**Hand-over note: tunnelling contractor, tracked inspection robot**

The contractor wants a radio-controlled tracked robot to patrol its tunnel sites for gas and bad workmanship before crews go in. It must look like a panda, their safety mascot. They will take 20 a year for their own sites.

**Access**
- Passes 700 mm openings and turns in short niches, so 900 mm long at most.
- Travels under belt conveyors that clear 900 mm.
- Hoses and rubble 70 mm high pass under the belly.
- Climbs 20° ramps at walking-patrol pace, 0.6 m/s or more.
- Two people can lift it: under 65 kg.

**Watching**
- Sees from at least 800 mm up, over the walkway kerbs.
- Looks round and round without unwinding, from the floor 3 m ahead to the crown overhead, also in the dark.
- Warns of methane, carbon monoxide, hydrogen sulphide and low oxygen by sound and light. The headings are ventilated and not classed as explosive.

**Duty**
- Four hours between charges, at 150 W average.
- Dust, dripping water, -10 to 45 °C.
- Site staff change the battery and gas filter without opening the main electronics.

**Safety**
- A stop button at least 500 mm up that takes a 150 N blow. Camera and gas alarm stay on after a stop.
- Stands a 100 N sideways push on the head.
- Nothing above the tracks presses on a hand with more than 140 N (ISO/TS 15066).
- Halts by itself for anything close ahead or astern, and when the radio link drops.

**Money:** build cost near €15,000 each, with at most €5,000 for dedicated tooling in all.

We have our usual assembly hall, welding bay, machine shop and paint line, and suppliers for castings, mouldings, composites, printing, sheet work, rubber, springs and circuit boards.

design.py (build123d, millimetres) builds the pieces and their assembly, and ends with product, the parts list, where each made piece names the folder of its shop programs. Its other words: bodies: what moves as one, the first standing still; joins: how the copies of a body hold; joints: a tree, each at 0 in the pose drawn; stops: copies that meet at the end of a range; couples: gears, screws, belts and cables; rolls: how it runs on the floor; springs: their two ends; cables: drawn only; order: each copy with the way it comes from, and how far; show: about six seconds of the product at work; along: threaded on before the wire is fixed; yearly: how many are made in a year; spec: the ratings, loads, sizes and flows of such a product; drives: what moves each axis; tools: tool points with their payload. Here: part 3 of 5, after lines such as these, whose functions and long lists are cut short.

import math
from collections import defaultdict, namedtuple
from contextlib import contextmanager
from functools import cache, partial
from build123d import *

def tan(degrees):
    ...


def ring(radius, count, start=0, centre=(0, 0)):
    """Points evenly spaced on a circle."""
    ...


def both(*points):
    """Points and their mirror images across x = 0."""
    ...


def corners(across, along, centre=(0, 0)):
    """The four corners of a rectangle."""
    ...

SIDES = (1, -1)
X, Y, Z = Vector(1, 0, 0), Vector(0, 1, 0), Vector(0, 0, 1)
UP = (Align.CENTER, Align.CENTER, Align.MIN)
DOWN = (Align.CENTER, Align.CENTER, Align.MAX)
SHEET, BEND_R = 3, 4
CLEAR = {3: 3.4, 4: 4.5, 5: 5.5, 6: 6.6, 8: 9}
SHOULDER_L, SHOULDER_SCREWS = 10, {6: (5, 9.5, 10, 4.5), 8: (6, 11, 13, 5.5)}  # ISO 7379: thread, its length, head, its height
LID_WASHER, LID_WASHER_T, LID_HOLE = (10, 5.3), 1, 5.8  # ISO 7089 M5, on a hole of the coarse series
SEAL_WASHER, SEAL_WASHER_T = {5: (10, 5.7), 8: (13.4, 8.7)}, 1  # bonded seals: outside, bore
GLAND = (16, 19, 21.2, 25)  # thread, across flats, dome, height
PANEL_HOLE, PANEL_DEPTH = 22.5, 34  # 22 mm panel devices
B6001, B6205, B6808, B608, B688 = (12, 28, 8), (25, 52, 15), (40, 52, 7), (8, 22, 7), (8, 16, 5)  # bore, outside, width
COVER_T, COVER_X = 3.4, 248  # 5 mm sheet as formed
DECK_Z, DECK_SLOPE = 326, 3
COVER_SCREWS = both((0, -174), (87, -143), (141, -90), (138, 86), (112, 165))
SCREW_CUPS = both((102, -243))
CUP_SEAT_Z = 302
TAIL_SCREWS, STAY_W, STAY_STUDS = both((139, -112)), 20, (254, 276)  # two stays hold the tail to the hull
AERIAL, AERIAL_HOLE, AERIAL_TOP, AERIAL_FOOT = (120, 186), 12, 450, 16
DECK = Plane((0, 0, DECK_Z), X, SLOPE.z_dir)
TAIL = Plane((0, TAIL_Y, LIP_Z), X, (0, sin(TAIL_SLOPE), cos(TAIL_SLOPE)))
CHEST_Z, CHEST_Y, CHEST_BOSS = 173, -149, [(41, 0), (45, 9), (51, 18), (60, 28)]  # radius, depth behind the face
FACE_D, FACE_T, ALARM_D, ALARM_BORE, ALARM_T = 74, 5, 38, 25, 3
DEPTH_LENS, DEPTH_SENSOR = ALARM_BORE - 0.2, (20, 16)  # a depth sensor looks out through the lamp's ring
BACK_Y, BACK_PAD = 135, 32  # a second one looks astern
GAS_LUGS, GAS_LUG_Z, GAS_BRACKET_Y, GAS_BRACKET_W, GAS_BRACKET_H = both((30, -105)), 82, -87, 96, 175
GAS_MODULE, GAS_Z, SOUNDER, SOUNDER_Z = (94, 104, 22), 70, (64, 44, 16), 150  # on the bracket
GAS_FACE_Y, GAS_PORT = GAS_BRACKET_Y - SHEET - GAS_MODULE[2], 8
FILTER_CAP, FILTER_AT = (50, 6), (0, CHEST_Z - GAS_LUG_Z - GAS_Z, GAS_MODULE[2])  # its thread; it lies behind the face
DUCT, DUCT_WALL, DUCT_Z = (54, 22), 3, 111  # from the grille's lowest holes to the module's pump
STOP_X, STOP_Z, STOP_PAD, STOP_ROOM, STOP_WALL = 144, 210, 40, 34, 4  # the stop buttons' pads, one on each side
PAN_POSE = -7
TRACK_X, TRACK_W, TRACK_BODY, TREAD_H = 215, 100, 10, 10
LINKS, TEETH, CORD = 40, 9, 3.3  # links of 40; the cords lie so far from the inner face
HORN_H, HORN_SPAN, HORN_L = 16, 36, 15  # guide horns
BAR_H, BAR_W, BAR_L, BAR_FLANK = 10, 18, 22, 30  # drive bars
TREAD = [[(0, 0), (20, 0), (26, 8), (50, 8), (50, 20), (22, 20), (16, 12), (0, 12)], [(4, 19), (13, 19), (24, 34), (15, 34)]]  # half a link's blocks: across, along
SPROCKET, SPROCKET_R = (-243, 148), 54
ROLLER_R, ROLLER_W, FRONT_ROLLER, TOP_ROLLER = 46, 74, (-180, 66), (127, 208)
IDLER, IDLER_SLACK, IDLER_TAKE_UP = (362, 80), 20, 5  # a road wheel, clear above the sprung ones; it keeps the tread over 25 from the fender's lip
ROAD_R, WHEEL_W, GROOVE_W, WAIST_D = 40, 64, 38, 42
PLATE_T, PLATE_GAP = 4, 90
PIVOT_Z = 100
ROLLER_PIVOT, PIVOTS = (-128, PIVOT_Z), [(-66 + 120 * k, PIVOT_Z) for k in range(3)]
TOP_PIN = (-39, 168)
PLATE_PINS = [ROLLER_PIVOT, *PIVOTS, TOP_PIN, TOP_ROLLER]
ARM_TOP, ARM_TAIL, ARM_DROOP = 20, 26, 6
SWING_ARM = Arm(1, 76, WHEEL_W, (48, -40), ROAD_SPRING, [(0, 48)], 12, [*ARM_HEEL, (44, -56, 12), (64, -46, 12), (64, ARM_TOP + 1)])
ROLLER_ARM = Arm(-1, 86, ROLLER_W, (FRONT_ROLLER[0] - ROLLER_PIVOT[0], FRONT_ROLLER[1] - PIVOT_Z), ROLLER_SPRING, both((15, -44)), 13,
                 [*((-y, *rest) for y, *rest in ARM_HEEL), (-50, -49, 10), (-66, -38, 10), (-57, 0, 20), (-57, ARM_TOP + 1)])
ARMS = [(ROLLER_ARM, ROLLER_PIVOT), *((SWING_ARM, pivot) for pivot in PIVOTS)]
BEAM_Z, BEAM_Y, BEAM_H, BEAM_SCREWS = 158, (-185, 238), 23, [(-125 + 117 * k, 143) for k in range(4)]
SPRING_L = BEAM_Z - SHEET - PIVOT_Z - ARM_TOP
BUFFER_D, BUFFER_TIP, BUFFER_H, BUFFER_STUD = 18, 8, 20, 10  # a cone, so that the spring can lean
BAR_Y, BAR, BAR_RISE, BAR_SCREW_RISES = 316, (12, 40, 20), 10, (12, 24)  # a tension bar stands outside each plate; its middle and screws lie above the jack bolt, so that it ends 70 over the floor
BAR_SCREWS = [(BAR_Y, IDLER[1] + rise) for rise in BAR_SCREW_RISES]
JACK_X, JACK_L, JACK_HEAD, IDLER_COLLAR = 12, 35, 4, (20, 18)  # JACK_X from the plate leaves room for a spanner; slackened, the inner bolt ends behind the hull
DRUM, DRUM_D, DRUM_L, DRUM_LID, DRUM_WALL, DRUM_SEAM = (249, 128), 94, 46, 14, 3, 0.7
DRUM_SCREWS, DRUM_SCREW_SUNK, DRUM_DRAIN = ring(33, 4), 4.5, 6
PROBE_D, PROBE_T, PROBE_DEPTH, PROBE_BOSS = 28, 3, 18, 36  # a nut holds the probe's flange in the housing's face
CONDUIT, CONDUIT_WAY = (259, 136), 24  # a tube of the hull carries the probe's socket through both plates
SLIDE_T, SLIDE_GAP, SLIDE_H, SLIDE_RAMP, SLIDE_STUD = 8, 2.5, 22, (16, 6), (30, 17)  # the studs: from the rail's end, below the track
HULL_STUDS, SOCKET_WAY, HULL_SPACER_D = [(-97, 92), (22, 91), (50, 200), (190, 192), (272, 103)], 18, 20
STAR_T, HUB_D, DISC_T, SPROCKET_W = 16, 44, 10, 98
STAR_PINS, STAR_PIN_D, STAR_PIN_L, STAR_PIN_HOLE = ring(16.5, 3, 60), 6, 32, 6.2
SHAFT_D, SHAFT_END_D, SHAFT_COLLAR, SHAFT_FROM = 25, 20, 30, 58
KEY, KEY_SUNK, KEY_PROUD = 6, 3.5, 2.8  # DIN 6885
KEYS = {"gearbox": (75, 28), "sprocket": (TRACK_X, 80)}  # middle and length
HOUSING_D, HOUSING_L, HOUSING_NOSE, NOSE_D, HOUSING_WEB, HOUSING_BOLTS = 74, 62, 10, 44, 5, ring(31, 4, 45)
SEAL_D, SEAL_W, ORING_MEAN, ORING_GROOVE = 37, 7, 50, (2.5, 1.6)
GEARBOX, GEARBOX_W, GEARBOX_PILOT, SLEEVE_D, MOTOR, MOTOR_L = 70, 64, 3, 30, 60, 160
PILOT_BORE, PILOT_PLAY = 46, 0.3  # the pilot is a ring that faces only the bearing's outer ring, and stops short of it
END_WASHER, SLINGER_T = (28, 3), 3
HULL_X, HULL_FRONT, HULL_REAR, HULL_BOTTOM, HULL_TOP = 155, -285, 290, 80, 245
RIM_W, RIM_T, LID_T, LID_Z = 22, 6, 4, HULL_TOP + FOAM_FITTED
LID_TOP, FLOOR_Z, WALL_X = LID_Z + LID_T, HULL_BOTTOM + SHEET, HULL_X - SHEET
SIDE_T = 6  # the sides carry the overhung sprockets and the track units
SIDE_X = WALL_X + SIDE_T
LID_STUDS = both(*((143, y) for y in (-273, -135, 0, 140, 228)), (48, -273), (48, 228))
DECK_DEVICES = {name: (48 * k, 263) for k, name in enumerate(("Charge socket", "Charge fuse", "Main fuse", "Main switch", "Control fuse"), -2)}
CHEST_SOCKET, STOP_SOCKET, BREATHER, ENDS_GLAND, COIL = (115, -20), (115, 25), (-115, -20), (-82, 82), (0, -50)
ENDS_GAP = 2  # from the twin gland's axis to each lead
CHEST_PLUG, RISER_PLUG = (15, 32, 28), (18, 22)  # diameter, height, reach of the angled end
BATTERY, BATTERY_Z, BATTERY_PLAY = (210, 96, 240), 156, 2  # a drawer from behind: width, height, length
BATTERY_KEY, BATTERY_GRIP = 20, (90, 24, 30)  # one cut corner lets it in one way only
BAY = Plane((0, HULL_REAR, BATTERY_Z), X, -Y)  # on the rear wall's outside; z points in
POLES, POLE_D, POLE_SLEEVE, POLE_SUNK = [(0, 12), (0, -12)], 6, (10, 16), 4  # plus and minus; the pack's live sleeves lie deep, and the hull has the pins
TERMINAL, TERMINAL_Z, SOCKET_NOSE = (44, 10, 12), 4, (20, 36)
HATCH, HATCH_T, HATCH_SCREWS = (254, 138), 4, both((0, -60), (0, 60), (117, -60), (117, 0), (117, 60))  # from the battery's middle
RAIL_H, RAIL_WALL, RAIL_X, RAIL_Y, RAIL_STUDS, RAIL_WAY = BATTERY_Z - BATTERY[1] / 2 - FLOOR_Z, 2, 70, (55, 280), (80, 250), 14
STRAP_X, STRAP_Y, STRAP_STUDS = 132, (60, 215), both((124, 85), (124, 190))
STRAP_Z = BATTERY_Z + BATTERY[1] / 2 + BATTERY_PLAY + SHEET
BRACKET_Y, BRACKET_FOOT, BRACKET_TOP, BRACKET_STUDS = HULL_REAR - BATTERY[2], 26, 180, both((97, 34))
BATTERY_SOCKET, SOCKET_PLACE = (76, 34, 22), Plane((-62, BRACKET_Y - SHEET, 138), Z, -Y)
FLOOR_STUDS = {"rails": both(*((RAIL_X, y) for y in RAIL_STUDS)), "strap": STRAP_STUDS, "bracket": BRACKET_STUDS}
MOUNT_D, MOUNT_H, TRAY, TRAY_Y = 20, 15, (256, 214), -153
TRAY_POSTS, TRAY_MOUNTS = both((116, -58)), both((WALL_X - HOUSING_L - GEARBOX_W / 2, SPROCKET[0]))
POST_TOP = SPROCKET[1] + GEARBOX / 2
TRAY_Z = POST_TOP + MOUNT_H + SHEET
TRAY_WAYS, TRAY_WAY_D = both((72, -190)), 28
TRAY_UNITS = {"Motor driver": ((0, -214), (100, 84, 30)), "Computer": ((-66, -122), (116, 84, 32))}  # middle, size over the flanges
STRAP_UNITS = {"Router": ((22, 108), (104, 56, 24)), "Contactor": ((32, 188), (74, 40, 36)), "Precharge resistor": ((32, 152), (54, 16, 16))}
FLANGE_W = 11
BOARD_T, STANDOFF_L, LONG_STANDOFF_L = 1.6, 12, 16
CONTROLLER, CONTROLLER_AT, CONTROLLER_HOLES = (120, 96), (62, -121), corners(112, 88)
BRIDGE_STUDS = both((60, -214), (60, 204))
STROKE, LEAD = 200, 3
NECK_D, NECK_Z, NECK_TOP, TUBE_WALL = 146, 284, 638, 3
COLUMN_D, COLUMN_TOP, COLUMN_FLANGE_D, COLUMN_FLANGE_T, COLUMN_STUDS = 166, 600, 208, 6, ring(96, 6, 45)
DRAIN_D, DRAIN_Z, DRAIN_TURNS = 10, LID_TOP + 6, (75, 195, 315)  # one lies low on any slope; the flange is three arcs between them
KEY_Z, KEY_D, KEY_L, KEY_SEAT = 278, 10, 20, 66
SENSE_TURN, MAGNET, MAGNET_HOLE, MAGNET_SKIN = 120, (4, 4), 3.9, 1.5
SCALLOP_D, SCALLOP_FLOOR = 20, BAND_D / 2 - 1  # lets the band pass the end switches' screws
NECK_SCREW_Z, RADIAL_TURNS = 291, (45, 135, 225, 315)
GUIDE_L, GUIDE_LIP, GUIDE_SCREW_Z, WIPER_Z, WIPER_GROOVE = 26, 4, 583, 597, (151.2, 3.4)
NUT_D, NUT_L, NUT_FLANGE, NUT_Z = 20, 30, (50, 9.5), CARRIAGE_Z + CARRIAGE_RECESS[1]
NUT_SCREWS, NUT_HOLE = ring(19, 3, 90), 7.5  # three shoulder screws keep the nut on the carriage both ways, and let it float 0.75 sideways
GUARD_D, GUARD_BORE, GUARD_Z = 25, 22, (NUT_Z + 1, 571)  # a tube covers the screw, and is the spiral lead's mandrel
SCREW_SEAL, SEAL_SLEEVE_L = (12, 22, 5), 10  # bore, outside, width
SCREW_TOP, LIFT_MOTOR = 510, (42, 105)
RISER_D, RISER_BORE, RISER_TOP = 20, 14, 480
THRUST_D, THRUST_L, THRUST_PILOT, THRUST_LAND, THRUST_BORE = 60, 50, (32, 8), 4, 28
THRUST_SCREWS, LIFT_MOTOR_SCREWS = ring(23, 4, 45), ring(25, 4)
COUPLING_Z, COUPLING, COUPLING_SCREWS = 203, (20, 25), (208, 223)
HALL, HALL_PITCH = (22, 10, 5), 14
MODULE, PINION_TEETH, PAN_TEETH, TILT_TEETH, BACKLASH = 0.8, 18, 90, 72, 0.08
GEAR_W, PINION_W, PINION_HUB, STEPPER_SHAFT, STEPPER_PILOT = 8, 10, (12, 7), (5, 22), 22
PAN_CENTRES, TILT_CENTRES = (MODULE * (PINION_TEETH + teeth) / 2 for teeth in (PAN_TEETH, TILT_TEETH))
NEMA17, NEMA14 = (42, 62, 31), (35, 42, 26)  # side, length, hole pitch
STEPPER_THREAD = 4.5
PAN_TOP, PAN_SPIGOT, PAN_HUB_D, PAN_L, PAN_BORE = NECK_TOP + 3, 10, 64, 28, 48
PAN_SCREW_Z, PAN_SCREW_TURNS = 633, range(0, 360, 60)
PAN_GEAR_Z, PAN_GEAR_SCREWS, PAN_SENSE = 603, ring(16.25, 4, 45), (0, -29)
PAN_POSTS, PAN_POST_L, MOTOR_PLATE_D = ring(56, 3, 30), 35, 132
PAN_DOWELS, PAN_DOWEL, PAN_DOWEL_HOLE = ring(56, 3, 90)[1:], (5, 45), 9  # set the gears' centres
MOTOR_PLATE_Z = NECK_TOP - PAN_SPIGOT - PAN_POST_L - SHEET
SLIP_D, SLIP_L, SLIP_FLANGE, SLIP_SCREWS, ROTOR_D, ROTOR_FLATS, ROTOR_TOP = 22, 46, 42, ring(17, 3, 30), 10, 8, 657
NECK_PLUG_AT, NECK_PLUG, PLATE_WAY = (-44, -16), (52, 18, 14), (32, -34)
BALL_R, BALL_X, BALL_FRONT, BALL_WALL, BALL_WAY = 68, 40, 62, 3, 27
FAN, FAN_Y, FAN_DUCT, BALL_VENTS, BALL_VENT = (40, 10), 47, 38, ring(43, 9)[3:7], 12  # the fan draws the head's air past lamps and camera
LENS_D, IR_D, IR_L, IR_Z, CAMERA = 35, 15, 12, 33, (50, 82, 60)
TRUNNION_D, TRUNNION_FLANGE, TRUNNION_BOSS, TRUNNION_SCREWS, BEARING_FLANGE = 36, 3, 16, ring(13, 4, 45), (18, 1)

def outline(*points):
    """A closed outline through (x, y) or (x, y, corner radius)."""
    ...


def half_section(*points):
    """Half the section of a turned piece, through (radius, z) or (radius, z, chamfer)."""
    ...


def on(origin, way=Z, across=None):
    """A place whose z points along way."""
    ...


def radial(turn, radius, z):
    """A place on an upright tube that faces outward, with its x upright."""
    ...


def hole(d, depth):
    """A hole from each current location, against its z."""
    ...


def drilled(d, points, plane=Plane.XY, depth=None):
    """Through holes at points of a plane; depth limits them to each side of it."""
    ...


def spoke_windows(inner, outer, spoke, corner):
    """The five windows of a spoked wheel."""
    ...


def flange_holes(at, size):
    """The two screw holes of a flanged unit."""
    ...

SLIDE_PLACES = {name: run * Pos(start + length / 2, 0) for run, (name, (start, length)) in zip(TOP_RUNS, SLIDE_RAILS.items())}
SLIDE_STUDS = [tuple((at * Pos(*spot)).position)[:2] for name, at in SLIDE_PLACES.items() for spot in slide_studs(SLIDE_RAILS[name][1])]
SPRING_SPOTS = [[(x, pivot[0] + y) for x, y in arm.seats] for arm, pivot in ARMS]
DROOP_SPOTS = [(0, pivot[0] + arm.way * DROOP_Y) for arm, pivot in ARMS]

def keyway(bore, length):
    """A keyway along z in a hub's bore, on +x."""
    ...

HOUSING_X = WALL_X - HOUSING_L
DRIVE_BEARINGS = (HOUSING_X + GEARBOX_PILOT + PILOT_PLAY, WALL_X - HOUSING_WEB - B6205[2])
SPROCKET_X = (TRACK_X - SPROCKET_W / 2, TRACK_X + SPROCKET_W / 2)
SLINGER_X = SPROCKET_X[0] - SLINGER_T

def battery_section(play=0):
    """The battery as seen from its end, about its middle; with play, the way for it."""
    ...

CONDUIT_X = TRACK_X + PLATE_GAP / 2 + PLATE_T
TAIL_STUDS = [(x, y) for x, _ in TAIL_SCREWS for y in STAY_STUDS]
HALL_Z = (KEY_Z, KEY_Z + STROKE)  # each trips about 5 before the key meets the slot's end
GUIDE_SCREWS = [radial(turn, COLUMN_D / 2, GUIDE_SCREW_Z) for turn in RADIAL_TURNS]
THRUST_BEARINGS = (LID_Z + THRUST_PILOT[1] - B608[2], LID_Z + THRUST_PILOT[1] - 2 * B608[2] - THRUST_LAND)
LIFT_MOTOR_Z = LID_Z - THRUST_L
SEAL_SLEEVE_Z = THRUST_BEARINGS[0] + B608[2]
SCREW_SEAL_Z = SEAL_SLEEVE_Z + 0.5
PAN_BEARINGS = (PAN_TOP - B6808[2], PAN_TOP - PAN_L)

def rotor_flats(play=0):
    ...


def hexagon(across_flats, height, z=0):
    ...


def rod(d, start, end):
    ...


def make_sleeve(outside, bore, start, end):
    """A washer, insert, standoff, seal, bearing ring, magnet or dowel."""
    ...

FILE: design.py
@cache
def make_twin_gland():
    d, across, dome, high = GLAND
    with BuildPart() as p:
        revolve(half_section((0, -8), (d / 2, -8), (d / 2, 5.5), (dome / 2, 5.5), (dome / 2, high - 5), (d / 2, high), (0, high)), Axis.Z)
        add(hexagon(across, 3.5))
        Hole(d / 2 - 2.5)
        add(rod(12, 6, 16))
        drilled(2.5, [(0, side * ENDS_GAP) for side in SIDES])
    return p.part


@cache
def make_o_ring(bore, cord):
    with BuildPart() as p:
        Torus((bore + cord) / 2, cord / 2)
    return p.part


@cache
def make_key(length):  # DIN 6885 A, lying along z on +x
    with BuildPart() as p:
        with BuildSketch(Plane((0, 0, 0), Z, X)):
            SlotOverall(length, KEY)
        extrude(amount=KEY)
    return p.part


@cache
def make_grommet(d, wall=SHEET):
    """For a hole of d in a wall that lies from z = 0 down."""
    bore, lip = d / 2 - 2, d / 2 + round(d / 14)
    with BuildPart() as p:
        revolve(half_section((bore, 1.5, 0.5), (lip, 1.5, 0.5), (lip, 0), (d / 2, 0), (d / 2, -wall), (lip, -wall), (lip, -wall - 1.5, 0.5), (bore, -wall - 1.5, 0.5)), Axis.Z)
    return p.part


@cache
def make_buffer():
    with BuildPart() as p:
        revolve(half_section((0, -BUFFER_STUD), (2.5, -BUFFER_STUD), (2.5, 0), (BUFFER_D / 2, 0), (BUFFER_TIP / 2, BUFFER_H), (0, BUFFER_H)), Axis.Z)
    return p.part


@cache
def make_rubber_mount():
    with BuildPart() as p:
        add([rod(6, -10, 0), rod(MOUNT_D, 0, MOUNT_H)])
        with Locations((0, 0, MOUNT_H)):
            hole(6, 8)
    return p.part


# ================================================================ Bought units
LAST_WHEEL = (PIVOTS[-1][0] + SWING_ARM.axle[0], PIVOT_Z + SWING_ARM.axle[1])
TRACK_WHEELS = [(SPROCKET, SPROCKET_R), (FRONT_ROLLER, ROLLER_R), (LAST_WHEEL, ROAD_R), (IDLER, ROAD_R), (TOP_ROLLER, ROLLER_R)]


def track_line(grow):
    """The edges round the wheels, grow outside the track's inner face; they start at the sprocket's front."""
    normals = [math.degrees(math.atan2(b[1] - a[1], b[0] - a[0]) - math.acos((r - q) / math.dist(a, b))) for (a, r), (b, q) in zip(TRACK_WHEELS, TRACK_WHEELS[1:] + TRACK_WHEELS[:1])]
    wraps = [(*wheel, start, (end - start) % 360) for wheel, start, end in zip(TRACK_WHEELS + TRACK_WHEELS[:1], [180, *normals], [*normals, 180])]
    arcs = [Edge.make_three_point_arc(*(ring(r + grow, 1, start + wrap * k / 2, centre)[0] for k in range(3))) for centre, r, start, wrap in wraps]
    return [edge for a, b in zip(arcs, arcs[1:]) for edge in (a, Edge.make_line(a @ 1, b @ 0))] + arcs[-1:]


def link_places():
    """Each link's place on the inner face: x across the track, y along it, z outward."""
    cords = track_line(CORD)
    pitch, along, places = sum(edge.length for edge in cords) / LINKS, 0, []
    for edge in cords:
        while along < edge.length - 0.01:
            out = (edge % (along / edge.length)).cross(Z)
            places.append(Plane(edge @ (along / edge.length) - out * CORD, Z, out).location)
            along += pitch
        along -= edge.length
    return places


@cache
def make_track():
    with BuildPart() as lug:
        with Locations((0, 0, 3)):
            Box(HORN_SPAN, HORN_L, HORN_H + 3, align=DOWN)
            Box(BAR_W, HORN_L, HORN_H + 3, align=DOWN, mode=Mode.SUBTRACT)
        flank = [(BAR_L / 2, 3), (BAR_L / 2, 0), (BAR_L / 2 - BAR_H * tan(BAR_FLANK), -BAR_H)]
        extrude(Plane.YZ * outline(*flank, *((-y, z) for y, z in flank[::-1])), BAR_W / 2, both=True)
    bar, block = TREAD
    blocks = [outline(*bar[1:-1], *((-x, y) for x, y in bar[-2:0:-1])), outline(*block), outline(*((-x, y) for x, y in block))]
    with BuildPart() as p:
        extrude(Face(Wire(track_line(TRACK_BODY))) - Face(Wire(track_line(0))), TRACK_W / 2, both=True)
        add([place * lug.part for place in link_places()] + [place * Solid.extrude(Pos(0, -17, TRACK_BODY / 2) * block, Z * (TRACK_BODY / 2 + TREAD_H)) for place in link_places() for block in blocks])
        add(Solid.extrude(Pos(0, 0, -TRACK_W / 2) * Face(Wire(track_line(TRACK_BODY + TREAD_H))), Z * TRACK_W), mode=Mode.INTERSECT)
    return p.part


@cache
def make_gearmotor():
    """The case about its hollow shaft, between faces at z = +-32; the motor lies along x. It mounts either way round."""
    half, r = GEARBOX_W / 2, GEARBOX / 2
    with BuildPart() as p:
        Cylinder(r, GEARBOX_W)
        Box(r, GEARBOX, GEARBOX_W, align=(Align.MIN, Align.CENTER, Align.CENTER))
        Cylinder(B6205[1] / 2 - 0.03, GEARBOX_W + 2 * GEARBOX_PILOT)
        with Locations(*(on(Z * side * (half + GEARBOX_PILOT), Z * side) for side in SIDES)):
            hole(PILOT_BORE, GEARBOX_PILOT)
        with BuildSketch(Plane.YZ.offset(r)):
            RectangleRounded(MOTOR, MOTOR, 8)
        extrude(amount=MOTOR_L)
        Hole(SLEEVE_D / 2 + 0.2)
        Cylinder(SLEEVE_D / 2 + 4.2, 20.2, mode=Mode.SUBTRACT)
        with Locations(*(on((x, y, side * half), Z * side) for x, y in HOUSING_BOLTS for side in SIDES)):
            hole(5, 15)
        with Locations(*(on(Y * side * r, Y * side) for side in SIDES)):
            hole(6, 13)
    return p.part


@cache
def make_gearmotor_output():
    with BuildPart() as p:
        Cylinder(SLEEVE_D / 2, GEARBOX_W)
        Cylinder(SLEEVE_D / 2 + 4, 20)
        Hole(SHAFT_END_D / 2 + 0.01)
        keyway(SHAFT_END_D, GEARBOX_W)
    return p.part


POLE_PLACES = [SOCKET_PLACE.location * Pos(x, y, -SHEET) for x, y in POLES]  # on the pack's front end


@cache
def make_battery():
    with BuildPart() as p:
        extrude(battery_section(), BATTERY[2])
        chamfer(p.faces().sort_by(Axis.Z)[-1].edges(), 3)
        Box(*BATTERY_GRIP, align=UP, mode=Mode.SUBTRACT)
        with Locations(*(BAY.location.inverse() * at for at in POLE_PLACES)):
            hole(POLE_D + 1, POLE_SUNK)
            with Locations((0, 0, -POLE_SUNK)):
                hole(*POLE_SLEEVE)
    return p.part


@cache
def make_battery_pole():
    return make_sleeve(POLE_SLEEVE[0], POLE_D, -POLE_SUNK - POLE_SLEEVE[1], -POLE_SUNK)


@cache
def make_socket_terminal():
    tip = 2 - TERMINAL_Z - SHEET - POLE_SUNK - POLE_SLEEVE[1]
    with BuildPart() as p:
        Box(*TERMINAL, align=UP)
        revolve(half_section((0, tip), (POLE_D / 2, tip, 2), (POLE_D / 2, 0), (0, 0)), Axis.Z)
    return p.part

@cache
def make_flanged_unit(size):
    """A housed electric unit with a flange at each end."""
    with BuildPart() as p:
        Box(size[0] - 2 * FLANGE_W, *size[1:], align=UP)
        fillet(p.edges().filter_by(Axis.Z), 3)
        Box(*size[:2], SHEET, align=UP)
        drilled(CLEAR[4], flange_holes((0, 0), size))
    return p.part


@cache
def make_battery_socket():
    with BuildPart() as p:
        add(make_flanged_unit(BATTERY_SOCKET))
        Box(*SOCKET_NOSE, SHEET, align=DOWN)
        with Locations(*((x, y, TERMINAL_Z) for x, y in POLES)):
            Box(*TERMINAL, align=UP, mode=Mode.SUBTRACT)
            hole(POLE_D, TERMINAL_Z + SHEET)
    return p.part


@cache
def make_gas_module():  # its pump draws through the port in the face, and blows out at the side
    with BuildPart() as p:
        add(make_flanged_unit(GAS_MODULE))
        with Locations((0, DUCT_Z - GAS_LUG_Z - GAS_Z, GAS_MODULE[2]), on((FLANGE_W - GAS_MODULE[0] / 2, 12, 10), -X)):
            hole(GAS_PORT, 4)
        with Locations(FILTER_AT):
            hole(*FILTER_CAP)
    return p.part


@cache
def make_filter_cap():  # the four cells plug in under it
    d, length = FILTER_CAP
    with BuildPart() as p:
        revolve(half_section((0, 1 - length), (d / 2, 1 - length, 0.5), (d / 2, 0), (d / 2 + 2, 0), (d / 2 + 2, 2), (0, 2)), Axis.Z)
        Box(4, 30, 9, align=UP)
    return p.part


@cache
def make_depth_sensor():
    d, length = DEPTH_SENSOR
    with BuildPart() as p:
        revolve(half_section((0, -length), (d / 2, -length, 0.5), (d / 2, -ALARM_T), (DEPTH_LENS / 2, -ALARM_T), (DEPTH_LENS / 2, 0), (0, 0)), Axis.Z)
    return p.part


@cache
def make_fan():
    side, depth = FAN
    with BuildPart() as p:
        Box(side, side, depth, align=UP)
        extrude(spoke_windows(10, FAN_DUCT / 2, 2, 1), depth, mode=Mode.SUBTRACT)
    return p.part


@cache
def make_breather():
    with BuildPart() as p:
        add([rod(12, -8, 0), hexagon(17, 4), rod(15, 4, 8)])
    return p.part


@cache
def make_tube_socket():  # with the lead's push-pull plug on it
    with BuildPart() as p:
        add([rod(16, -8, 0), rod(RISER_PLUG[0], 0, RISER_PLUG[1])])
    return p.part


@cache
def make_chest_socket():  # with the lead's angled plug on it, which points along -y
    d, high, reach = CHEST_PLUG
    with BuildPart() as p:
        add([rod(16, -8, 0), hexagon(GLAND[1], 3.5), rod(d, 3.5, high)])
        with Locations(on((0, 0, high - 8), -Y)):
            Cylinder(6, reach, align=UP)
    return p.part


@cache
def make_panel_device(front, depth=PANEL_DEPTH):
    """A device for a 22 mm panel hole; front is half the section of what shows."""
    with BuildPart() as p:
        revolve(half_section((0, -depth), (10, -depth), (10, -14), (11, -14), (11, 0), *front), Axis.Z)
    return p.part


@cache
def make_aerial():
    high = AERIAL_TOP - LID_TOP - SEAL_WASHER_T
    with BuildPart() as p:
        revolve(half_section((0, -12), (4, -12), (4, 0), (AERIAL_FOOT / 2, 0), (AERIAL_FOOT / 2, 16), (4, 24), (3, high, 1), (0, high)), Axis.Z)
    return p.part


def flat_shaft(d, start, end, flat):
    """A shaft with a flat on +x between two heights."""
    return rod(d, start, end) - Solid.make_box(d, d, flat[1] - flat[0], Plane((d / 2 - 0.5, -d / 2, flat[0])))


@cache
def make_lift_motor():
    with BuildPart() as p:
        add([rod(LIFT_MOTOR[0], -LIFT_MOTOR[1], 0), rod(THRUST_D, -4, 0), rod(THRUST_BORE - 0.1, 0, 2)])
        drilled(CLEAR[3], LIFT_MOTOR_SCREWS, depth=4)
        with Locations((0, 0, 2)):
            hole(8.2, 12)
    return p.part


@cache
def make_lift_motor_shaft():
    return flat_shaft(8, -9.5, 17, (5, 17))


@cache
def make_coupling():  # bores of 8 and 6
    with BuildPart() as p:
        add(rod(COUPLING[0], COUPLING_Z, COUPLING_Z + COUPLING[1]))
        add([rod(8, COUPLING_Z, COUPLING_Z + 12), rod(6, COUPLING_Z, COUPLING_Z + COUPLING[1])], mode=Mode.SUBTRACT)
        with Locations(*(radial(0, COUPLING[0] / 2, z) for z in COUPLING_SCREWS)):
            hole(4, COUPLING[0] / 2)
    return p.part


@cache
def make_lead_screw():  # Tr12 x 3, with its end machined
    thread, shoulder = THRUST_BEARINGS[1] - 7, SEAL_SLEEVE_Z + SEAL_SLEEVE_L
    with BuildPart() as p:
        add([flat_shaft(6, COUPLING_Z + 13, thread, (COUPLING_Z + 13, thread - 2)), rod(B608[0], thread, shoulder), rod(12, shoulder, SCREW_TOP)])
    return p.part


@cache
def make_lead_nut():
    with BuildPart() as p:
        add([rod(NUT_FLANGE[0], -NUT_FLANGE[1], 0), rod(NUT_D, 0, NUT_L - NUT_FLANGE[1])])
        Hole(12.2 / 2)
        drilled(NUT_HOLE, NUT_SCREWS)
    return p.part


@cache
def make_hall_switch():
    with BuildPart() as p:
        Box(*HALL, align=UP)
        drilled(CLEAR[3], both((HALL_PITCH / 2, 0)))
    return p.part


@cache
def make_stepper(size):
    side, length, pitch = size
    with BuildPart() as p:
        Box(side, side, length, align=DOWN)
        chamfer(p.edges().filter_by(Axis.Z), 4)
        add(rod(STEPPER_PILOT, 0, 2))
        with Locations(*corners(pitch, pitch)):
            hole(3, STEPPER_THREAD)
        with Locations((0, 0, 2)):
            hole(STEPPER_SHAFT[0] + 0.2, 22)
    return p.part


@cache
def make_stepper_shaft():
    d, length = STEPPER_SHAFT
    return flat_shaft(d, -19.5, length, (5, length))


@cache
def make_slip_ring():
    with BuildPart() as p:
        add([rod(SLIP_FLANGE, -2.5, 0), rod(SLIP_D, 0, SLIP_L)])
        drilled(CLEAR[3], SLIP_SCREWS)
        with Locations((0, 0, SLIP_L)):
            hole(ROTOR_D + 0.2, 5)
        add(rod(SLIP_D - 4.8, 9.9, SLIP_L - 4.9), mode=Mode.SUBTRACT)
    return p.part


@cache
def make_slip_ring_rotor():
    with BuildPart() as p:
        add([rod(SLIP_D - 5, 10, SLIP_L - 5), rod(ROTOR_D, 10, SLIP_L + 4)])
        extrude(Plane.XY.offset(SLIP_L) * rotor_flats(), ROTOR_TOP - MOTOR_PLATE_Z - SLIP_L)
    return p.part


@cache
def make_camera():
    with BuildPart() as p:
        Box(*CAMERA)
        with Locations(on((0, -CAMERA[1] / 2, 0), -Y)):
            Cylinder(LENS_D / 2, BALL_FRONT - CAMERA[1] / 2 + 1, align=UP)
        with Locations(on((0, -BALL_FRONT - 1, 0), -Y)):
            hole(LENS_D - 8, 2)
        with Locations(*(on((side * CAMERA[0] / 2, y, z), X * side) for y, z in TRUNNION_SCREWS for side in SIDES)):
            hole(3, 9)
    return p.part


@cache
def make_lamp(d, length, bezel=0):
    """A round lamp behind a domed lens, whose crown is at z = 0."""
    with BuildPart() as p:
        with BuildSketch(Plane.XZ):
            with BuildLine():
                Polyline((0, 0), (0, -length), (d / 2, -length), (d / 2, -0.04 * d))
                TangentArc((0, 0), (d / 2, -0.04 * d), tangent=(1, 0))
            make_face()
        revolve(axis=Axis.Z)
        if bezel:
            add(make_sleeve(d, d - 2 * bezel, -length, -0.3))
    return p.part


# ================================================================ Assembly, in the order of the work
# Screws in metal threads go in with medium threadlocker; studs take nylon-insert nuts.
# The battery and the three fuses are reached from behind, the gas filter and cells through the chest face, the head board under the right cheek.
# A track unit comes off by five nuts outside the hull, once its side housing is off and the probe unplugged.
# The head stays closed for work on the hull: the pan unit's six screws come out through the notch in its skirt, head and pan unit lift off as one, and the spiral lead unplugs.
# The body then lifts off over the neck. The lid is raised on two battens, its leads are unplugged under it, and it comes away with the lift.
AT, BODIES, JOINS, STEPS = defaultdict(list), defaultdict(list), [], [[]]
JOINTS, COUPLES, STOPS, SPRINGS, DRIVES, WHEELS = [], [], [], [], [], []


def xyz(v):
    return [round(c, 4) for c in Vector(v)]


def pointing(place, way=Z):
    """A direction of a placed piece, in the product's frame."""
    return Plane(place).from_local_coords(way) - place.position


def place(name, at, body="base"):
    """Adds a copy and returns its name."""
    AT[name].append(at)
    BODIES[body].append(f"{name}-{len(AT[name])}")
    return BODIES[body][-1]


def step(copies, *path, **more):
    """One step of the order; path leads from the copies' place outward."""
    way = {"from": xyz(Vector(path[0]).normalized()), "travel": round(Vector(path[0]).length, 2)} if len(path) == 1 else {"path": [xyz(move) for move in path]} if path else {}
    STEPS[-1].append({"put": copies, **way, **more})


def put(name, *places, body="base", way=Z * 60, path=(), then=(), to=None, by=None):
    """Puts copies in and joins them to a copy. Their way out is way (in their own frame) or path, and then further moves."""
    copies, moves = [place(name, at, body) for at in places], defaultdict(list)
    for copy, at in zip(copies, places):
        moves[tuple(tuple(xyz(move)) for move in [*(path or [pointing(at, way)]), *then])].append(copy)
    for move, together in moves.items():
        step(together, *(move if STEPS[-1] else ()))
    JOINS.extend([copy, to, by] for copy in copies if to)
    return copies[0] if len(copies) == 1 else copies


def screw(name, *places, **more):
    return put(name, *places, way=Z * (int(name.split("x")[-1]) + 5), **more)


def put_unit(names, at, bodies, *path, turn=0):
    """Puts in the fixed and the moving part of a bought unit."""
    pair = [place(names[0], at, bodies[0]), place(names[1], at * Rot(0, 0, turn), bodies[1])]
    step(pair, *path)
    return pair


def put_bearing(size, at, bodies, way):
    return put_unit((f"Bearing {size} outer", f"Bearing {size} inner"), at, bodies, pointing(at, way))


def press_rings(bearings, housing, shaft):
    JOINS.extend([part, seat, "press"] for bearing in bearings for part, seat in zip(bearing, (housing, shaft)))


def put_gland(name, d, at, wall):
    put(name, at, way=Z * 12)
    put(f"Gland nut M{d}", at * on(Z * -wall, -Z), way=Z * 25)


def sealed(name, d, places):
    """Screws that pass through the hull, each on a bonded seal."""
    put(f"Bonded seal M{d}", *places, way=Z * 70)
    screw(name, *(at * Pos(0, 0, SEAL_WASHER_T) for at in places))


def press_studs(sheet, at, size, body="base"):
    """The two studs for a flanged unit at a place on a sheet."""
    put("Stud M4", *(at * Pos(x, y, -SHEET) for x, y in flange_holes((0, 0), size)), body=body, way=Z * -14, to=sheet, by="press")


def put_panel_device(name, at, wall, *nut_path):
    put(name, at, way=Z * 50)
    put("Panel nut", at * on(Z * -wall, -Z), path=nut_path)


def put_flanged(name, sheet, at, size, body="base"):
    press_studs(sheet, at, size, body)
    terminals = [place("Socket terminal", at * spot) for spot in level(TERMINAL_Z, POLES)] if name == "Battery socket" else []
    step([place(name, at, body), *terminals], pointing(at, Z * 30 if terminals else Z * 20))
    put("Lock nut M4", *(at * Pos(x, y, SHEET) for x, y in flange_holes((0, 0), size)), body=body, way=Z * 10)


def put_hall(at, body="base"):
    put("Hall switch", at, body=body, way=Z * 10)
    screw("Screw M3x8", *(at * Pos(x, y, HALL[2]) for x, y in both((HALL_PITCH / 2, 0))), body=body)


@contextmanager
def aside(name, *path):
    """What is built apart and then put in as one."""
    STEPS.append([])
    yield
    steps = STEPS.pop()
    STEPS[-1].append({"group": name, "steps": steps})
    step(["@" + name], *(path if len(STEPS[-1]) > 1 else ()))


def hinge(name, parent, at, axis, **more):
    JOINTS.append({"name": name, "type": "hinge", "on": parent, "moves": name, "at": xyz(at), "axis": xyz(axis), **more})


def level(z, points, way=Z):
    """Places at one height."""
    return [on((x, y, z), way) for x, y in points]


def across(side, x, *points, way=1):
    """Places at x from the middle on one side; they face outward, or inward with way -1."""
    return [on((side * x, y, z), X * side * way) for y, z in points]


def upright(side, x, thickness):
    """The place of a side plate whose inner face is x from the middle."""
    return Plane.YZ.offset(x if side > 0 else -x - thickness).location


HANDS = {1: "left", -1: "right"}
INNER_X, OUTER_X = TRACK_X - PLATE_GAP / 2, TRACK_X + PLATE_GAP / 2

# ---------------------------------------------------------------- The hull is welded
# Studs and clinch nuts in the hull's skin are pressed in wet with sealant; those of the sides and the rim stand near seams, and go in after welding.
belly = put("Hull belly", Pos())
put("Stud M5", *level(HULL_BOTTOM, sum(FLOOR_STUDS.values(), [])), way=Z * -20, to=belly, by="press")
put("Stud M6", *level(HULL_BOTTOM, TRAY_POSTS), way=Z * -20, to=belly, by="press")
put("Clinch nut M5", *(BAY.location * at for at in level(SHEET, HATCH_SCREWS)), way=Z * 5, then=[Z * 160], to=belly, by="press")
hull_sides = []
for side, hand in HANDS.items():
    with aside(f"{hand} hull side", X * side * 20):
        hull_sides.append(put("Hull side", upright(side, WALL_X, SIDE_T), to=belly, by="weld"))
        put("Probe conduit", *across(side, CONDUIT_X, CONDUIT), way=Z * 10, to=hull_sides[-1], by="weld")
rim = put("Hull rim", Pos(0, 0, HULL_TOP - RIM_T), way=Z * 60, to=belly, by="weld")
JOINS += [[rim, hull_side, "weld"] for hull_side in hull_sides]
for side, hull_side in zip(SIDES, hull_sides):
    put("Long stud M6", *across(side, WALL_X, *HULL_STUDS), way=Z * -32, to=hull_side, by="press")
put("Long stud M5", *level(HULL_TOP - RIM_T, LID_STUDS + TAIL_STUDS), way=Z * -22, to=rim, by="press")
for side in SIDES:  # its lead goes down the conduit with the board's plug on it
    put("Probe socket", *across(side, CONDUIT_X, CONDUIT), way=Z * 12)
for name, spot in DECK_DEVICES.items():  # their terminals lie inside the sealed hull
    put_panel_device(name, Pos(*spot, HULL_TOP), RIM_T, Z * -40, Y * -80, Z * 150)


# ---------------------------------------------------------------- Track units and their drives
def put_wheel(name, axle, width, side, at, carrier, joint, spacer="Axle spacer"):
    """A wheel on its axle, with a bearing pressed in from each side and a spacer outside each bearing."""
    middle = across(side, TRACK_X, at)[0]
    wheel = put(name, middle, body=joint)
    rings = [put_bearing(6001, middle * Pos(0, 0, -width / 2), (joint, carrier), Z * -12)]
    pin = put(axle, middle, body=carrier, way=Z * 100)
    rings.append(put_bearing(6001, middle * Pos(0, 0, width / 2 - B6001[2]), (joint, carrier), Z * 25))
    press_rings(rings, wheel, pin)
    put(spacer, *(middle * on(Z * end * width / 2, Z * end) for end in SIDES), body=carrier, way=Z * 20)
    hinge(joint, carrier, middle.position, X)
    return wheel


def put_arm(side, arm, pivot, name, joint):
    """A fork with its bushes, spring seats, wheel and pin. Returns the wheel, the fork and the seats."""
    at, half = Pos(side * TRACK_X, *pivot), arm.width / 2
    piece, bush, wheel, axle = ("Roller arm", "Roller bush", "Spoked roller", "Front axle") if arm is ROLLER_ARM else ("Swing arm", "Arm bush", "Road wheel", "Road axle")
    fork = put(piece, at, body=name)
    put(bush, *(at * on(X * end * half, X * end) for end in SIDES), body=name, way=Z * 10, to=fork, by="press")
    seats = [put("Spring seat", at * Pos(*seat, ARM_TOP), body=name, way=Z * 10, to=fork, by="press") for seat in arm.seats]
    with aside(joint, Z * -70):
        wheel = put_wheel(wheel, axle, arm.wheel_w, side, [a + b for a, b in zip(pivot, arm.axle)], name, joint)
    screw("Button screw M6x12", *(at * on((end * half, *arm.axle), X * end) for end in SIDES), body=name)
    put("Plate pin", across(side, TRACK_X, pivot)[0], way=Z * 100)
    hinge(name, "base", at.position, X * arm.way, range=[-ARM_DROOP, arm.swing])
    return wheel, fork, seats


def put_track_unit(side):
    """Built from the outer plate inward. Returns the wheels that the track turns, by their joints."""
    hand, inward, wheels = HANDS[side], X * side * -1, {}
    outer, inner = (OUTER_X + PLATE_T, 1), (INNER_X - PLATE_T, -1)
    arms = [f"{hand} arm {k}" if k else f"{hand} roller arm" for k in range(len(ARMS))]
    on_beam = lambda z, spots, way=Z: level(z, [(side * TRACK_X + x, y) for x, y in spots], way)

    def plate_screws(name, spots, x, way):
        screw(name, *across(side, x, *spots, way=way))

    def put_tension_bar(x, way):
        put("Tension bar", on((side * x, BAR_Y, IDLER[1]), X * side * way, Y * side * way), way=Z * 10)  # its y points up on every plate
        plate_screws("Button screw M5x12", BAR_SCREWS, x - way * PLATE_T, -way)

    def put_slide_rails(plate, x, way):
        face = x - way * PLATE_T
        put("Long stud M5", *across(side, x, *SLIDE_STUDS, way=-way), way=Z * -22, to=plate, by="press")
        for name, at in SLIDE_PLACES.items():
            put(name, upright(side, min(face, face - way * SLIDE_T), SLIDE_T) * at, path=[inward * way * 20])
        put("Lock nut M5", *across(side, face - way * SLIDE_T, *SLIDE_STUDS, way=-way), way=Z * 12)

    put_slide_rails(put("Track plate", upright(side, OUTER_X, PLATE_T)), *outer)
    put_tension_bar(*outer)
    with aside(f"{hand} beam", inward * 100):
        beam, under = put("Spring beam", Pos(side * TRACK_X, 0, BEAM_Z)), BEAM_Z - SHEET
        put("Clinch nut M5", *(on((side * TRACK_X + end * (PLATE_GAP / 2 - SHEET), y, z), X * -end) for end in SIDES for y, z in BEAM_SCREWS), way=Z * 5, to=beam, by="press")
        buffers = [[put("Buffer", at, way=Z * 15) for at in on_beam(under, spots, -Z)] for spots in SPRING_SPOTS]
        put("Lock nut M5", *on_beam(BEAM_Z, sum(SPRING_SPOTS, [])), way=Z * 10)
        droop_stops = put("Droop stop", *on_beam(under, DROOP_SPOTS), way=Z * -10)
        screw("Button screw M5x16", *on_beam(BEAM_Z, DROOP_SPOTS))
        springs = [[(put(arm.spring.name, at, body=name, way=Z * -25), at.position) for at in on_beam(under - SPRING_L, spots)] for name, (arm, _), spots in zip(arms, ARMS, SPRING_SPOTS)]
    plate_screws("Button screw M5x10", BEAM_SCREWS, *outer)
    for k, (arm, pivot) in reversed(list(enumerate(ARMS))):
        name, joint = arms[k], f"{hand} road wheel {k}" if k else f"{hand} front roller"
        with aside(name, Z * -90):
            wheels[joint], fork, seats = put_arm(side, arm, pivot, name, joint)
        plate_screws("Button screw M6x16", [pivot], *outer)
        SPRINGS.extend({"copy": spring, "from": [name, xyz(foot)], "to": ["base", xyz(foot + Z * SPRING_L)]} for spring, foot in springs[k])
        STOPS.extend([{"joint": name, "at": -ARM_DROOP, "between": [fork, droop_stops[k]]}, {"joint": name, "at": arm.swing, "between": [seats[0], buffers[k][0]]}])
    put("Plate pin", across(side, TRACK_X, TOP_PIN)[0], way=Z * -100)
    with aside(f"{hand} top roller", Z * 100):
        wheels[f"{hand} top roller"] = put_wheel("Spoked roller", "Roller axle", ROLLER_W, side, TOP_ROLLER, "base", f"{hand} top roller", "Roller spacer")
    plate_screws("Button screw M6x16", [TOP_PIN, TOP_ROLLER], *outer)
    with aside(f"{hand} idler", Y * 110):  # its travel in the slots is set once and clamped, and is listed as no joint
        wheels[f"{hand} idler"] = put_wheel("Road wheel", "Idler axle", WHEEL_W, side, IDLER, "base", f"{hand} idler", "Idler spacer")
    with aside(f"{hand} inner plate", inward * 20):
        put_slide_rails(put("Inner plate", upright(side, inner[0], PLATE_T)), *inner)
        put_tension_bar(*inner)
    plate_screws("Button screw M5x10", BEAM_SCREWS, *inner)
    plate_screws("Button screw M6x16", PLATE_PINS, *inner)
    for x, way in (outer, inner):  # a jack bolt's head pushes the collar on the axle's screw
        jack = lambda y: on((side * (x + way * JACK_X), y, IDLER[1]), Y)
        put("Nut M6", jack(BAR_Y + BAR[0] / 2), way=Z * 10)
        put("Jack bolt", jack(IDLER[0] - IDLER_COLLAR[0] / 2 - JACK_HEAD), way=Z * (JACK_L + 5))
        put("Idler collar", *across(side, x, IDLER, way=way), way=Z * 25)
        plate_screws("Button screw M6x35", [IDLER], x + way * IDLER_COLLAR[1], way)
    return wheels


def on_shaft(side, x, way=1):
    """A place on a drive shaft, with its x toward the keys."""
    return on((side * x, *SPROCKET), X * side * way, -Y)


def put_drive_shaft(side):
    drive, out, at = f"{HANDS[side]} track", X * side, partial(on_shaft, side)
    with aside(f"{drive} cartridge", out * -113, Y * 80, out * -30, Z * 150):
        housing = put("Bearing housing", at(WALL_X))
        with aside(f"{drive} shaft", out * -180):
            shaft = put("Drive shaft", at(0), body=drive)
            rings = [put_bearing(6205, at(x), ("base", drive), Z * way) for x, way in zip(DRIVE_BEARINGS, (-60, 135))]
            put("Gearbox key", at(KEYS["gearbox"][0]) * Pos(SHAFT_END_D / 2 - KEY_SUNK, 0, 0), body=drive, way=X * 10)
        press_rings(rings, housing, shaft)
        put("Shaft seal", at(WALL_X), way=Z * 120, to=housing, by="press")
        put("Housing O-ring", at(WALL_X - ORING_GROOVE[1] / 2), way=Z * 120)


def put_track_drive(side):
    drive, out, at = f"{HANDS[side]} track", X * side, partial(on_shaft, side)
    middle = on((side * (HOUSING_X - GEARBOX_W / 2), *SPROCKET), X, Y)
    motor = put_unit(("Gearmotor", "Gearmotor output"), middle, ("base", drive), out * -38, Y * 25, Z * 150, turn=180)
    sealed("Screw M5x80", 5, across(side, SIDE_X, *((SPROCKET[0] + y, SPROCKET[1] + z) for y, z in HOUSING_BOLTS)))
    put("Slinger", at(SLINGER_X), body=drive, way=Z * 110)
    put("Sprocket key", at(KEYS["sprocket"][0]) * Pos(SHAFT_END_D / 2 - KEY_SUNK, 0, 0), body=drive, way=X * 10)
    with aside(f"{drive} sprocket", out * 110):
        star = put("Sprocket star", at(TRACK_X), body=drive)
        put("Dowel", *(at(TRACK_X - STAR_PIN_L / 2) * Pos(*spot) for spot in STAR_PINS), body=drive, way=Z * 35)
        put("Spoked wheel", *(at(TRACK_X + way * STAR_T / 2, way) for way in SIDES), body=drive, way=Z * 15)
    put("End washer", at(SPROCKET_X[1]), body=drive, way=Z * 10)
    screw("Screw M8x20", at(SPROCKET_X[1] + END_WASHER[1]), body=drive)  # the key takes all torque, in both directions
    hinge(drive, "base", at(TRACK_X).position, X)
    DRIVES.append({"joint": drive, "by": motor, "rated": 15, "peak": 30, "speed": 720, "brake": True})
    return star


idle_wheels = {}
for side in SIDES:
    put("Hull spacer", *across(side, SIDE_X, *HULL_STUDS), way=Z * 30)
    with aside(f"{HANDS[side]} track unit", X * side * 130):
        idle_wheels[side] = put_track_unit(side)
    put("Lock nut M6", *across(side, INNER_X, *HULL_STUDS), way=Z * 110)
    with aside(f"{HANDS[side]} probe housing", X * side * 30):
        drum = on((side * CONDUIT_X, *DRUM), X * side, Y * side)
        put("Side housing", drum)
        put_panel_device("Range probe", drum * Pos(0, 0, DRUM_L - PROBE_T), DRUM_WALL, X * side * -50)
    screw("Screw M4x45", *(drum * at for at in level(DRUM_L - DRUM_SCREW_SUNK, DRUM_SCREWS)))
for side in SIDES:
    put_drive_shaft(side)
for side in SIDES:
    sprocket = put_track_drive(side)
    track = place("Track", Plane.YZ.offset(side * TRACK_X).location)
    step([track], in_place="wound")  # the endless track is worked over the wheels with the idler slackened
    COUPLES += [{"follows": joint, "drive": f"{HANDS[side]} track", "between": [wheel, sprocket], "belt": track} for joint, wheel in idle_wheels[side].items()]
    WHEELS.append([f"{HANDS[side]} track", sprocket])  # it rolls on the track, which the sprocket draws

# ---------------------------------------------------------------- Electronics
put("Battery rail", *(Pos(side * RAIL_X, 0, FLOOR_Z + RAIL_H / 2) for side in SIDES), path=[Z * 20, Y * -70, Z * 160])
put("Lock nut M5", *level(FLOOR_Z + RAIL_WALL, FLOOR_STUDS["rails"]), way=Z * 30)
with aside("socket", Z * 180):
    put_flanged("Battery socket", put("Socket bracket", Pos()), SOCKET_PLACE.location, BATTERY_SOCKET)
with aside("battery strap", Z * 180):
    strap = put("Battery strap", Pos(0, 0, FLOOR_Z))
    for name, (at, size) in STRAP_UNITS.items():
        put_flanged(name, strap, Pos(*at, STRAP_Z), size)
put("Lock nut M5", *level(FLOOR_Z + SHEET, STRAP_STUDS + BRACKET_STUDS), way=Z * 15)
put("Tray post", *level((FLOOR_Z + POST_TOP) / 2, TRAY_POSTS), way=Z * 200)
put("Rubber mount", *level(POST_TOP, TRAY_POSTS + TRAY_MOUNTS), way=Z * 90)
CONTROLLER_PLACE = Pos(*CONTROLLER_AT, TRAY_Z - SHEET + STANDOFF_L)
with aside("electronics", Z * 80):
    tray = put("Electronics tray", Pos(0, 0, TRAY_Z))
    put("Tray grommet", *level(TRAY_Z, TRAY_WAYS), way=Z * 10)
    put("Standoff", *(CONTROLLER_PLACE * Pos(x, y, -STANDOFF_L) for x, y in CONTROLLER_HOLES), way=Z * -15, to=tray, by="press")
    for name, (at, size) in TRAY_UNITS.items():
        put_flanged(name, tray, Pos(*at, TRAY_Z), size)
    put("Controller board", CONTROLLER_PLACE)
    screw("Screw M3x8", *(CONTROLLER_PLACE * Pos(x, y, BOARD_T) for x, y in CONTROLLER_HOLES))
screw("Screw M6x10", *level(TRAY_Z, TRAY_POSTS + TRAY_MOUNTS))

# ---------------------------------------------------------------- The lift is built on the lid, and the lid closes the hull
put("Lid gasket", Pos(0, 0, HULL_TOP))
put("Spacer ring", *level(HULL_TOP, LID_STUDS), way=Z * 20)
with aside("lid", Z * 170):
    lid = put("Hull lid", Pos(0, 0, LID_Z))
    for name, spots in (("Long stud M5", COLUMN_STUDS), ("Stud M5", BRIDGE_STUDS), ("Stud M6", SCREW_CUPS)):
        put(name, *level(LID_Z, spots), way=Z * -22, to=lid, by="press")
    put("Cable riser", Pos(*COIL, RISER_TOP), to=lid, by="weld")
    put("Riser socket", Pos(*COIL, RISER_TOP), way=Z * 12)
    put_gland("Chest socket", 16, Pos(*CHEST_SOCKET, LID_TOP), LID_T)
    put_gland("Stop socket", 16, Pos(*STOP_SOCKET, LID_TOP) * Rot(0, 0, 180), LID_T)
    put_gland("Breather", 12, Pos(*BREATHER, LID_TOP), LID_T)
    put_gland("Twin gland", 16, Pos(*ENDS_GLAND, LID_TOP), LID_T)
    put("Cover post", *level((LID_TOP + CUP_SEAT_Z) / 2, SCREW_CUPS))
    put("Bonded seal M8", Pos(*AERIAL, LID_TOP), way=Z * 10)
    put("Aerial", Pos(*AERIAL, LID_TOP + SEAL_WASHER_T), way=Z * 20)
    put("Thin nut M8", *level(LID_Z, [AERIAL], -Z), way=Z * 15)
    with aside("lift drive", Z * -280):  # flange sealant between housing and lid closes the pilot and the screw holes
        thrust, to_screws = put("Thrust housing", Pos()), Rot(0, 0, 45)
        rings = [put_bearing(608, Pos(0, 0, THRUST_BEARINGS[0]), ("base", "lift screw"), Z * 15)]
        put("Screw seal", Pos(0, 0, SCREW_SEAL_Z), way=Z * 15, to=thrust, by="press")
        put("Seal sleeve", Pos(0, 0, SEAL_SLEEVE_Z), body="lift screw", way=Z * 15)  # sealant closes its bore
        lead_screw = put("Lead screw", to_screws, body="lift screw")  # a tube from below backs the upper bearing's inner ring
        rings.append(put_bearing(608, Pos(0, 0, THRUST_BEARINGS[1]), ("base", "lift screw"), Z * -55))  # pressed on both rings at once, with screw and housing backed
        press_rings(rings, thrust, lead_screw)
        put("Bearing nut", on(Z * THRUST_BEARINGS[1], -Z), body="lift screw", way=Z * 50)
        put("Coupling", to_screws, body="lift screw", way=Z * -40)
        lift_motor = put_unit(("Lift motor", "Lift motor shaft"), Pos(0, 0, LIFT_MOTOR_Z), ("base", "lift screw"), Z * -25, turn=45)
        screw("Screw M3x10", *level(LIFT_MOTOR_Z - 4, LIFT_MOTOR_SCREWS, -Z))
        put("Set screw M4", *(radial(45, d / 2 - 0.5 + 6, z) for d, z in zip((8, 6), COUPLING_SCREWS)), body="lift screw", way=Z * 30)
    screw("Screw M4x12", *level(LID_TOP, THRUST_SCREWS))
    with aside("column", Z * 280):
        column = put("Column", Pos())
        put("Column flange", *(Pos(0, 0, LID_TOP) * Rot(0, 0, turn - DRAIN_TURNS[0]) for turn in DRAIN_TURNS), way=Z * -20, to=column, by="weld")
        for z in HALL_Z:
            put_hall(radial(SENSE_TURN, COLUMN_D / 2, z))
    put("Lock nut M5", *level(LID_TOP + COLUMN_FLANGE_T, COLUMN_STUDS), way=Z * 15)
    with aside("neck", Z * 350):  # the screw is turned, and draws it down
        carriage = put("Carriage", Pos(), body="lift")
        put("Screw guard", Pos(0, 0, GUARD_Z[0]), body="lift", way=Z * 20, to=carriage, by="glue")  # retaining compound
        lead_nut = put("Lead nut", Pos(0, 0, NUT_Z), body="lift", way=Z * -40)
        put("Nut screw", *level(NUT_Z - SHOULDER_L, NUT_SCREWS, -Z), body="lift", way=Z * 25)
        with aside("band", Z * 40):
            band = put("Guide band", Pos(), body="lift")
            put("Magnet", radial(SENSE_TURN, SCALLOP_FLOOR - MAGNET[1], KEY_Z), body="lift", way=Z * 10, to=band, by="press")  # each magnet is longer than the gap it faces
        put("Neck tube", Pos(), body="lift", way=Z * 20)
        screw("Button screw M4x12", *(radial(turn, NECK_D / 2, NECK_SCREW_Z) for turn in RADIAL_TURNS), body="lift")
    key = put("Lift key", radial(90, KEY_SEAT, KEY_Z), body="lift", way=Z * 20)
    screw("Screw M5x30", radial(90, KEY_SEAT + KEY_L, KEY_Z), body="lift")
    with aside("guide", Z * 80):
        put("Guide ring", Pos())
        step([place("Wiper", Pos(0, 0, WIPER_Z))], Z * 15)
    screw("Button screw M3x8", *GUIDE_SCREWS)
put("Washer M5", *level(LID_TOP, LID_STUDS), way=Z * 15)

put("Lock nut M5", *level(LID_TOP + LID_WASHER_T, LID_STUDS), way=Z * 15)
JOINTS.append({"name": "lift", "type": "slide", "on": "base", "moves": "lift", "at": [0, 0, KEY_Z], "axis": [0, 0, 1], "range": [0, STROKE]})
STOPS += [{"joint": "lift", "at": end, "between": [key, column]} for end in (0, STROKE)]
hinge("lift screw", "base", Z * LID_Z, Z)
COUPLES.append({"follows": "lift screw", "drive": "lift", "ratio": -360 / LEAD, "between": [lead_screw, lead_nut], "unit": True})
# The nut drives both ways. Going down the bridge gives 0.43 A at most, so that the head presses on a hand with under 140 N, its weight included; a stall sends it up again.
# Going up, the current is limited to a push of 200 N, of which the weight takes 70; the limit is set with a force gauge on the crown.
DRIVES.append({"joint": "lift", "by": lift_motor, "rated": 200, "peak": 200, "speed": 15})

# ---------------------------------------------------------------- The pan unit goes into the neck
TURNED = Rot(0, 0, PAN_POSE)
PAN_RATIO, TILT_RATIO = -PAN_TEETH / PINION_TEETH, -TILT_TEETH / PINION_TEETH
PAN_MOTOR_PLACE = Pos(0, PAN_CENTRES, MOTOR_PLATE_Z)
NECK_PLUG_PLACE = on((*NECK_PLUG_AT, MOTOR_PLATE_Z), -Z, Y)


def put_pinion(motor, body, turn=0):
    """The pinion on a stepper's shaft, with its set screw on the flat."""
    at = motor * Rot(0, 0, turn) * Pos(0, 0, STEPPER_SHAFT[1] - PINION_HUB[1] - PINION_W)
    pinion = put("Pinion", at, body=body, way=Z * 25)
    put("Set screw M3", at * radial(0, STEPPER_SHAFT[0] / 2 - 0.5 + 4, PINION_HUB[1] / 2), body=body, way=Z * 8)
    return pinion


with aside("pan unit", Z * 110):
    pan_housing = put("Pan housing", Pos(), body="lift")
    rings = [put_bearing(6808, Pos(0, 0, PAN_BEARINGS[0]), ("lift", "pan"), Z * 15)]
    spindle = put("Pan spindle", TURNED, body="pan", way=Z * 40)  # a tube from below backs the upper bearing's inner ring
    rings.append(put_bearing(6808, Pos(0, 0, PAN_BEARINGS[1]), ("lift", "pan"), Z * -15))  # pressed on both rings at once, with spindle and housing backed
    press_rings(rings, pan_housing, spindle)
    with aside("pan gear", Z * -15):
        pan_gear = put("Pan gear", TURNED * Pos(0, 0, PAN_GEAR_Z), body="pan")
        put("Magnet", TURNED * Pos(*PAN_SENSE, PAN_GEAR_Z + MAGNET_SKIN), body="pan", way=Z * 15, to=pan_gear, by="press")
    screw("Screw M3x12", *(TURNED * at for at in level(PAN_GEAR_Z, PAN_GEAR_SCREWS, -Z)), body="pan")
    put("Long dowel", *level(MOTOR_PLATE_Z, PAN_DOWELS), body="lift", way=Z * -15, to=pan_housing, by="press")
    put("Hex spacer", *level(NECK_TOP - PAN_SPIGOT, PAN_POSTS, -Z), body="lift", way=Z * 10)
    with aside("pan motor plate", Z * -80):
        motor_plate = put("Motor plate", Pos(0, 0, MOTOR_PLATE_Z), body="lift")
        put_flanged("Neck plug", motor_plate, NECK_PLUG_PLACE, NECK_PLUG, "lift")
        pan_motor = put_unit(("Pan motor", "Pan motor shaft"), PAN_MOTOR_PLACE, ("lift", "pan pinion"), Z * -30, turn=90 + PAN_RATIO * PAN_POSE)
        screw("Screw M3x6", *level(MOTOR_PLATE_Z + SHEET, corners(NEMA17[2], NEMA17[2], (0, PAN_CENTRES))), body="lift")
        pan_pinion = put_pinion(PAN_MOTOR_PLACE, "pan pinion", 90 + PAN_RATIO * PAN_POSE)
        put_hall(Pos(*PAN_SENSE, MOTOR_PLATE_Z + SHEET), "lift")
        put_unit(("Slip ring", "Slip ring rotor"), Pos(0, 0, MOTOR_PLATE_Z), ("lift", "pan"), Z * -80, turn=PAN_POSE)
        screw("Screw M3x6", *level(MOTOR_PLATE_Z - 2.5, SLIP_SCREWS, -Z), body="lift")
    screw("Screw M4x10", *level(MOTOR_PLATE_Z, PAN_POSTS, -Z), body="lift")
put("Countersunk screw", *(radial(turn, NECK_D / 2, PAN_SCREW_Z) for turn in PAN_SCREW_TURNS), body="lift", way=Z * 15)
hinge("pan", "lift", Z * PAN_TOP, Z)
hinge("pan pinion", "lift", PAN_MOTOR_PLACE.position, Z)
COUPLES.append({"follows": "pan pinion", "drive": "pan", "ratio": PAN_RATIO, "between": [pan_pinion, pan_gear]})
# A push on the head turns the pan back without harm; the motor's encoder counts it, and the head returns.
DRIVES.append({"joint": "pan", "by": pan_motor, "rated": 1.5, "peak": 2, "speed": 60})

# ---------------------------------------------------------------- Cover and torso come down over the neck
with aside("bridge", Z * 420):
    bridge = put("Cover bridge", Pos())
    put("Clinch nut M6", *(DECK.location * at for at in level(-COVER_T - SHEET, COVER_SCREWS, -Z)), way=Z * 5, to=bridge, by="press")
put("Lock nut M5", *level(LID_TOP + SHEET, BRIDGE_STUDS), way=Z * 15)
for hand, spot in zip(HANDS.values(), TAIL_SCREWS):
    with aside(f"{hand} tail stay", Z * 30):
        stay = put("Tail stay", Pos(spot[0], 0, 0))
        put("Clinch nut M6", TAIL.location * on((*spot, -COVER_T - SHEET), -Z), way=Z * 5, to=stay, by="press")
put("Lock nut M5", *level(HULL_TOP + SHEET, TAIL_STUDS), way=Z * 15)
CHEST, BACK = on((0, CHEST_Y, DECK_Z + CHEST_Z), -Y), on((0, BACK_Y, DECK_Z + CHEST_Z), Y)
GAS_PLACES = [on((0, GAS_BRACKET_Y - SHEET, DECK_Z + GAS_LUG_Z + z), -Y) for z in (GAS_Z, SOUNDER_Z)]
STOP_PLACES = [on((side * STOP_X, 0, DECK_Z + STOP_Z), X * side) for side in SIDES]
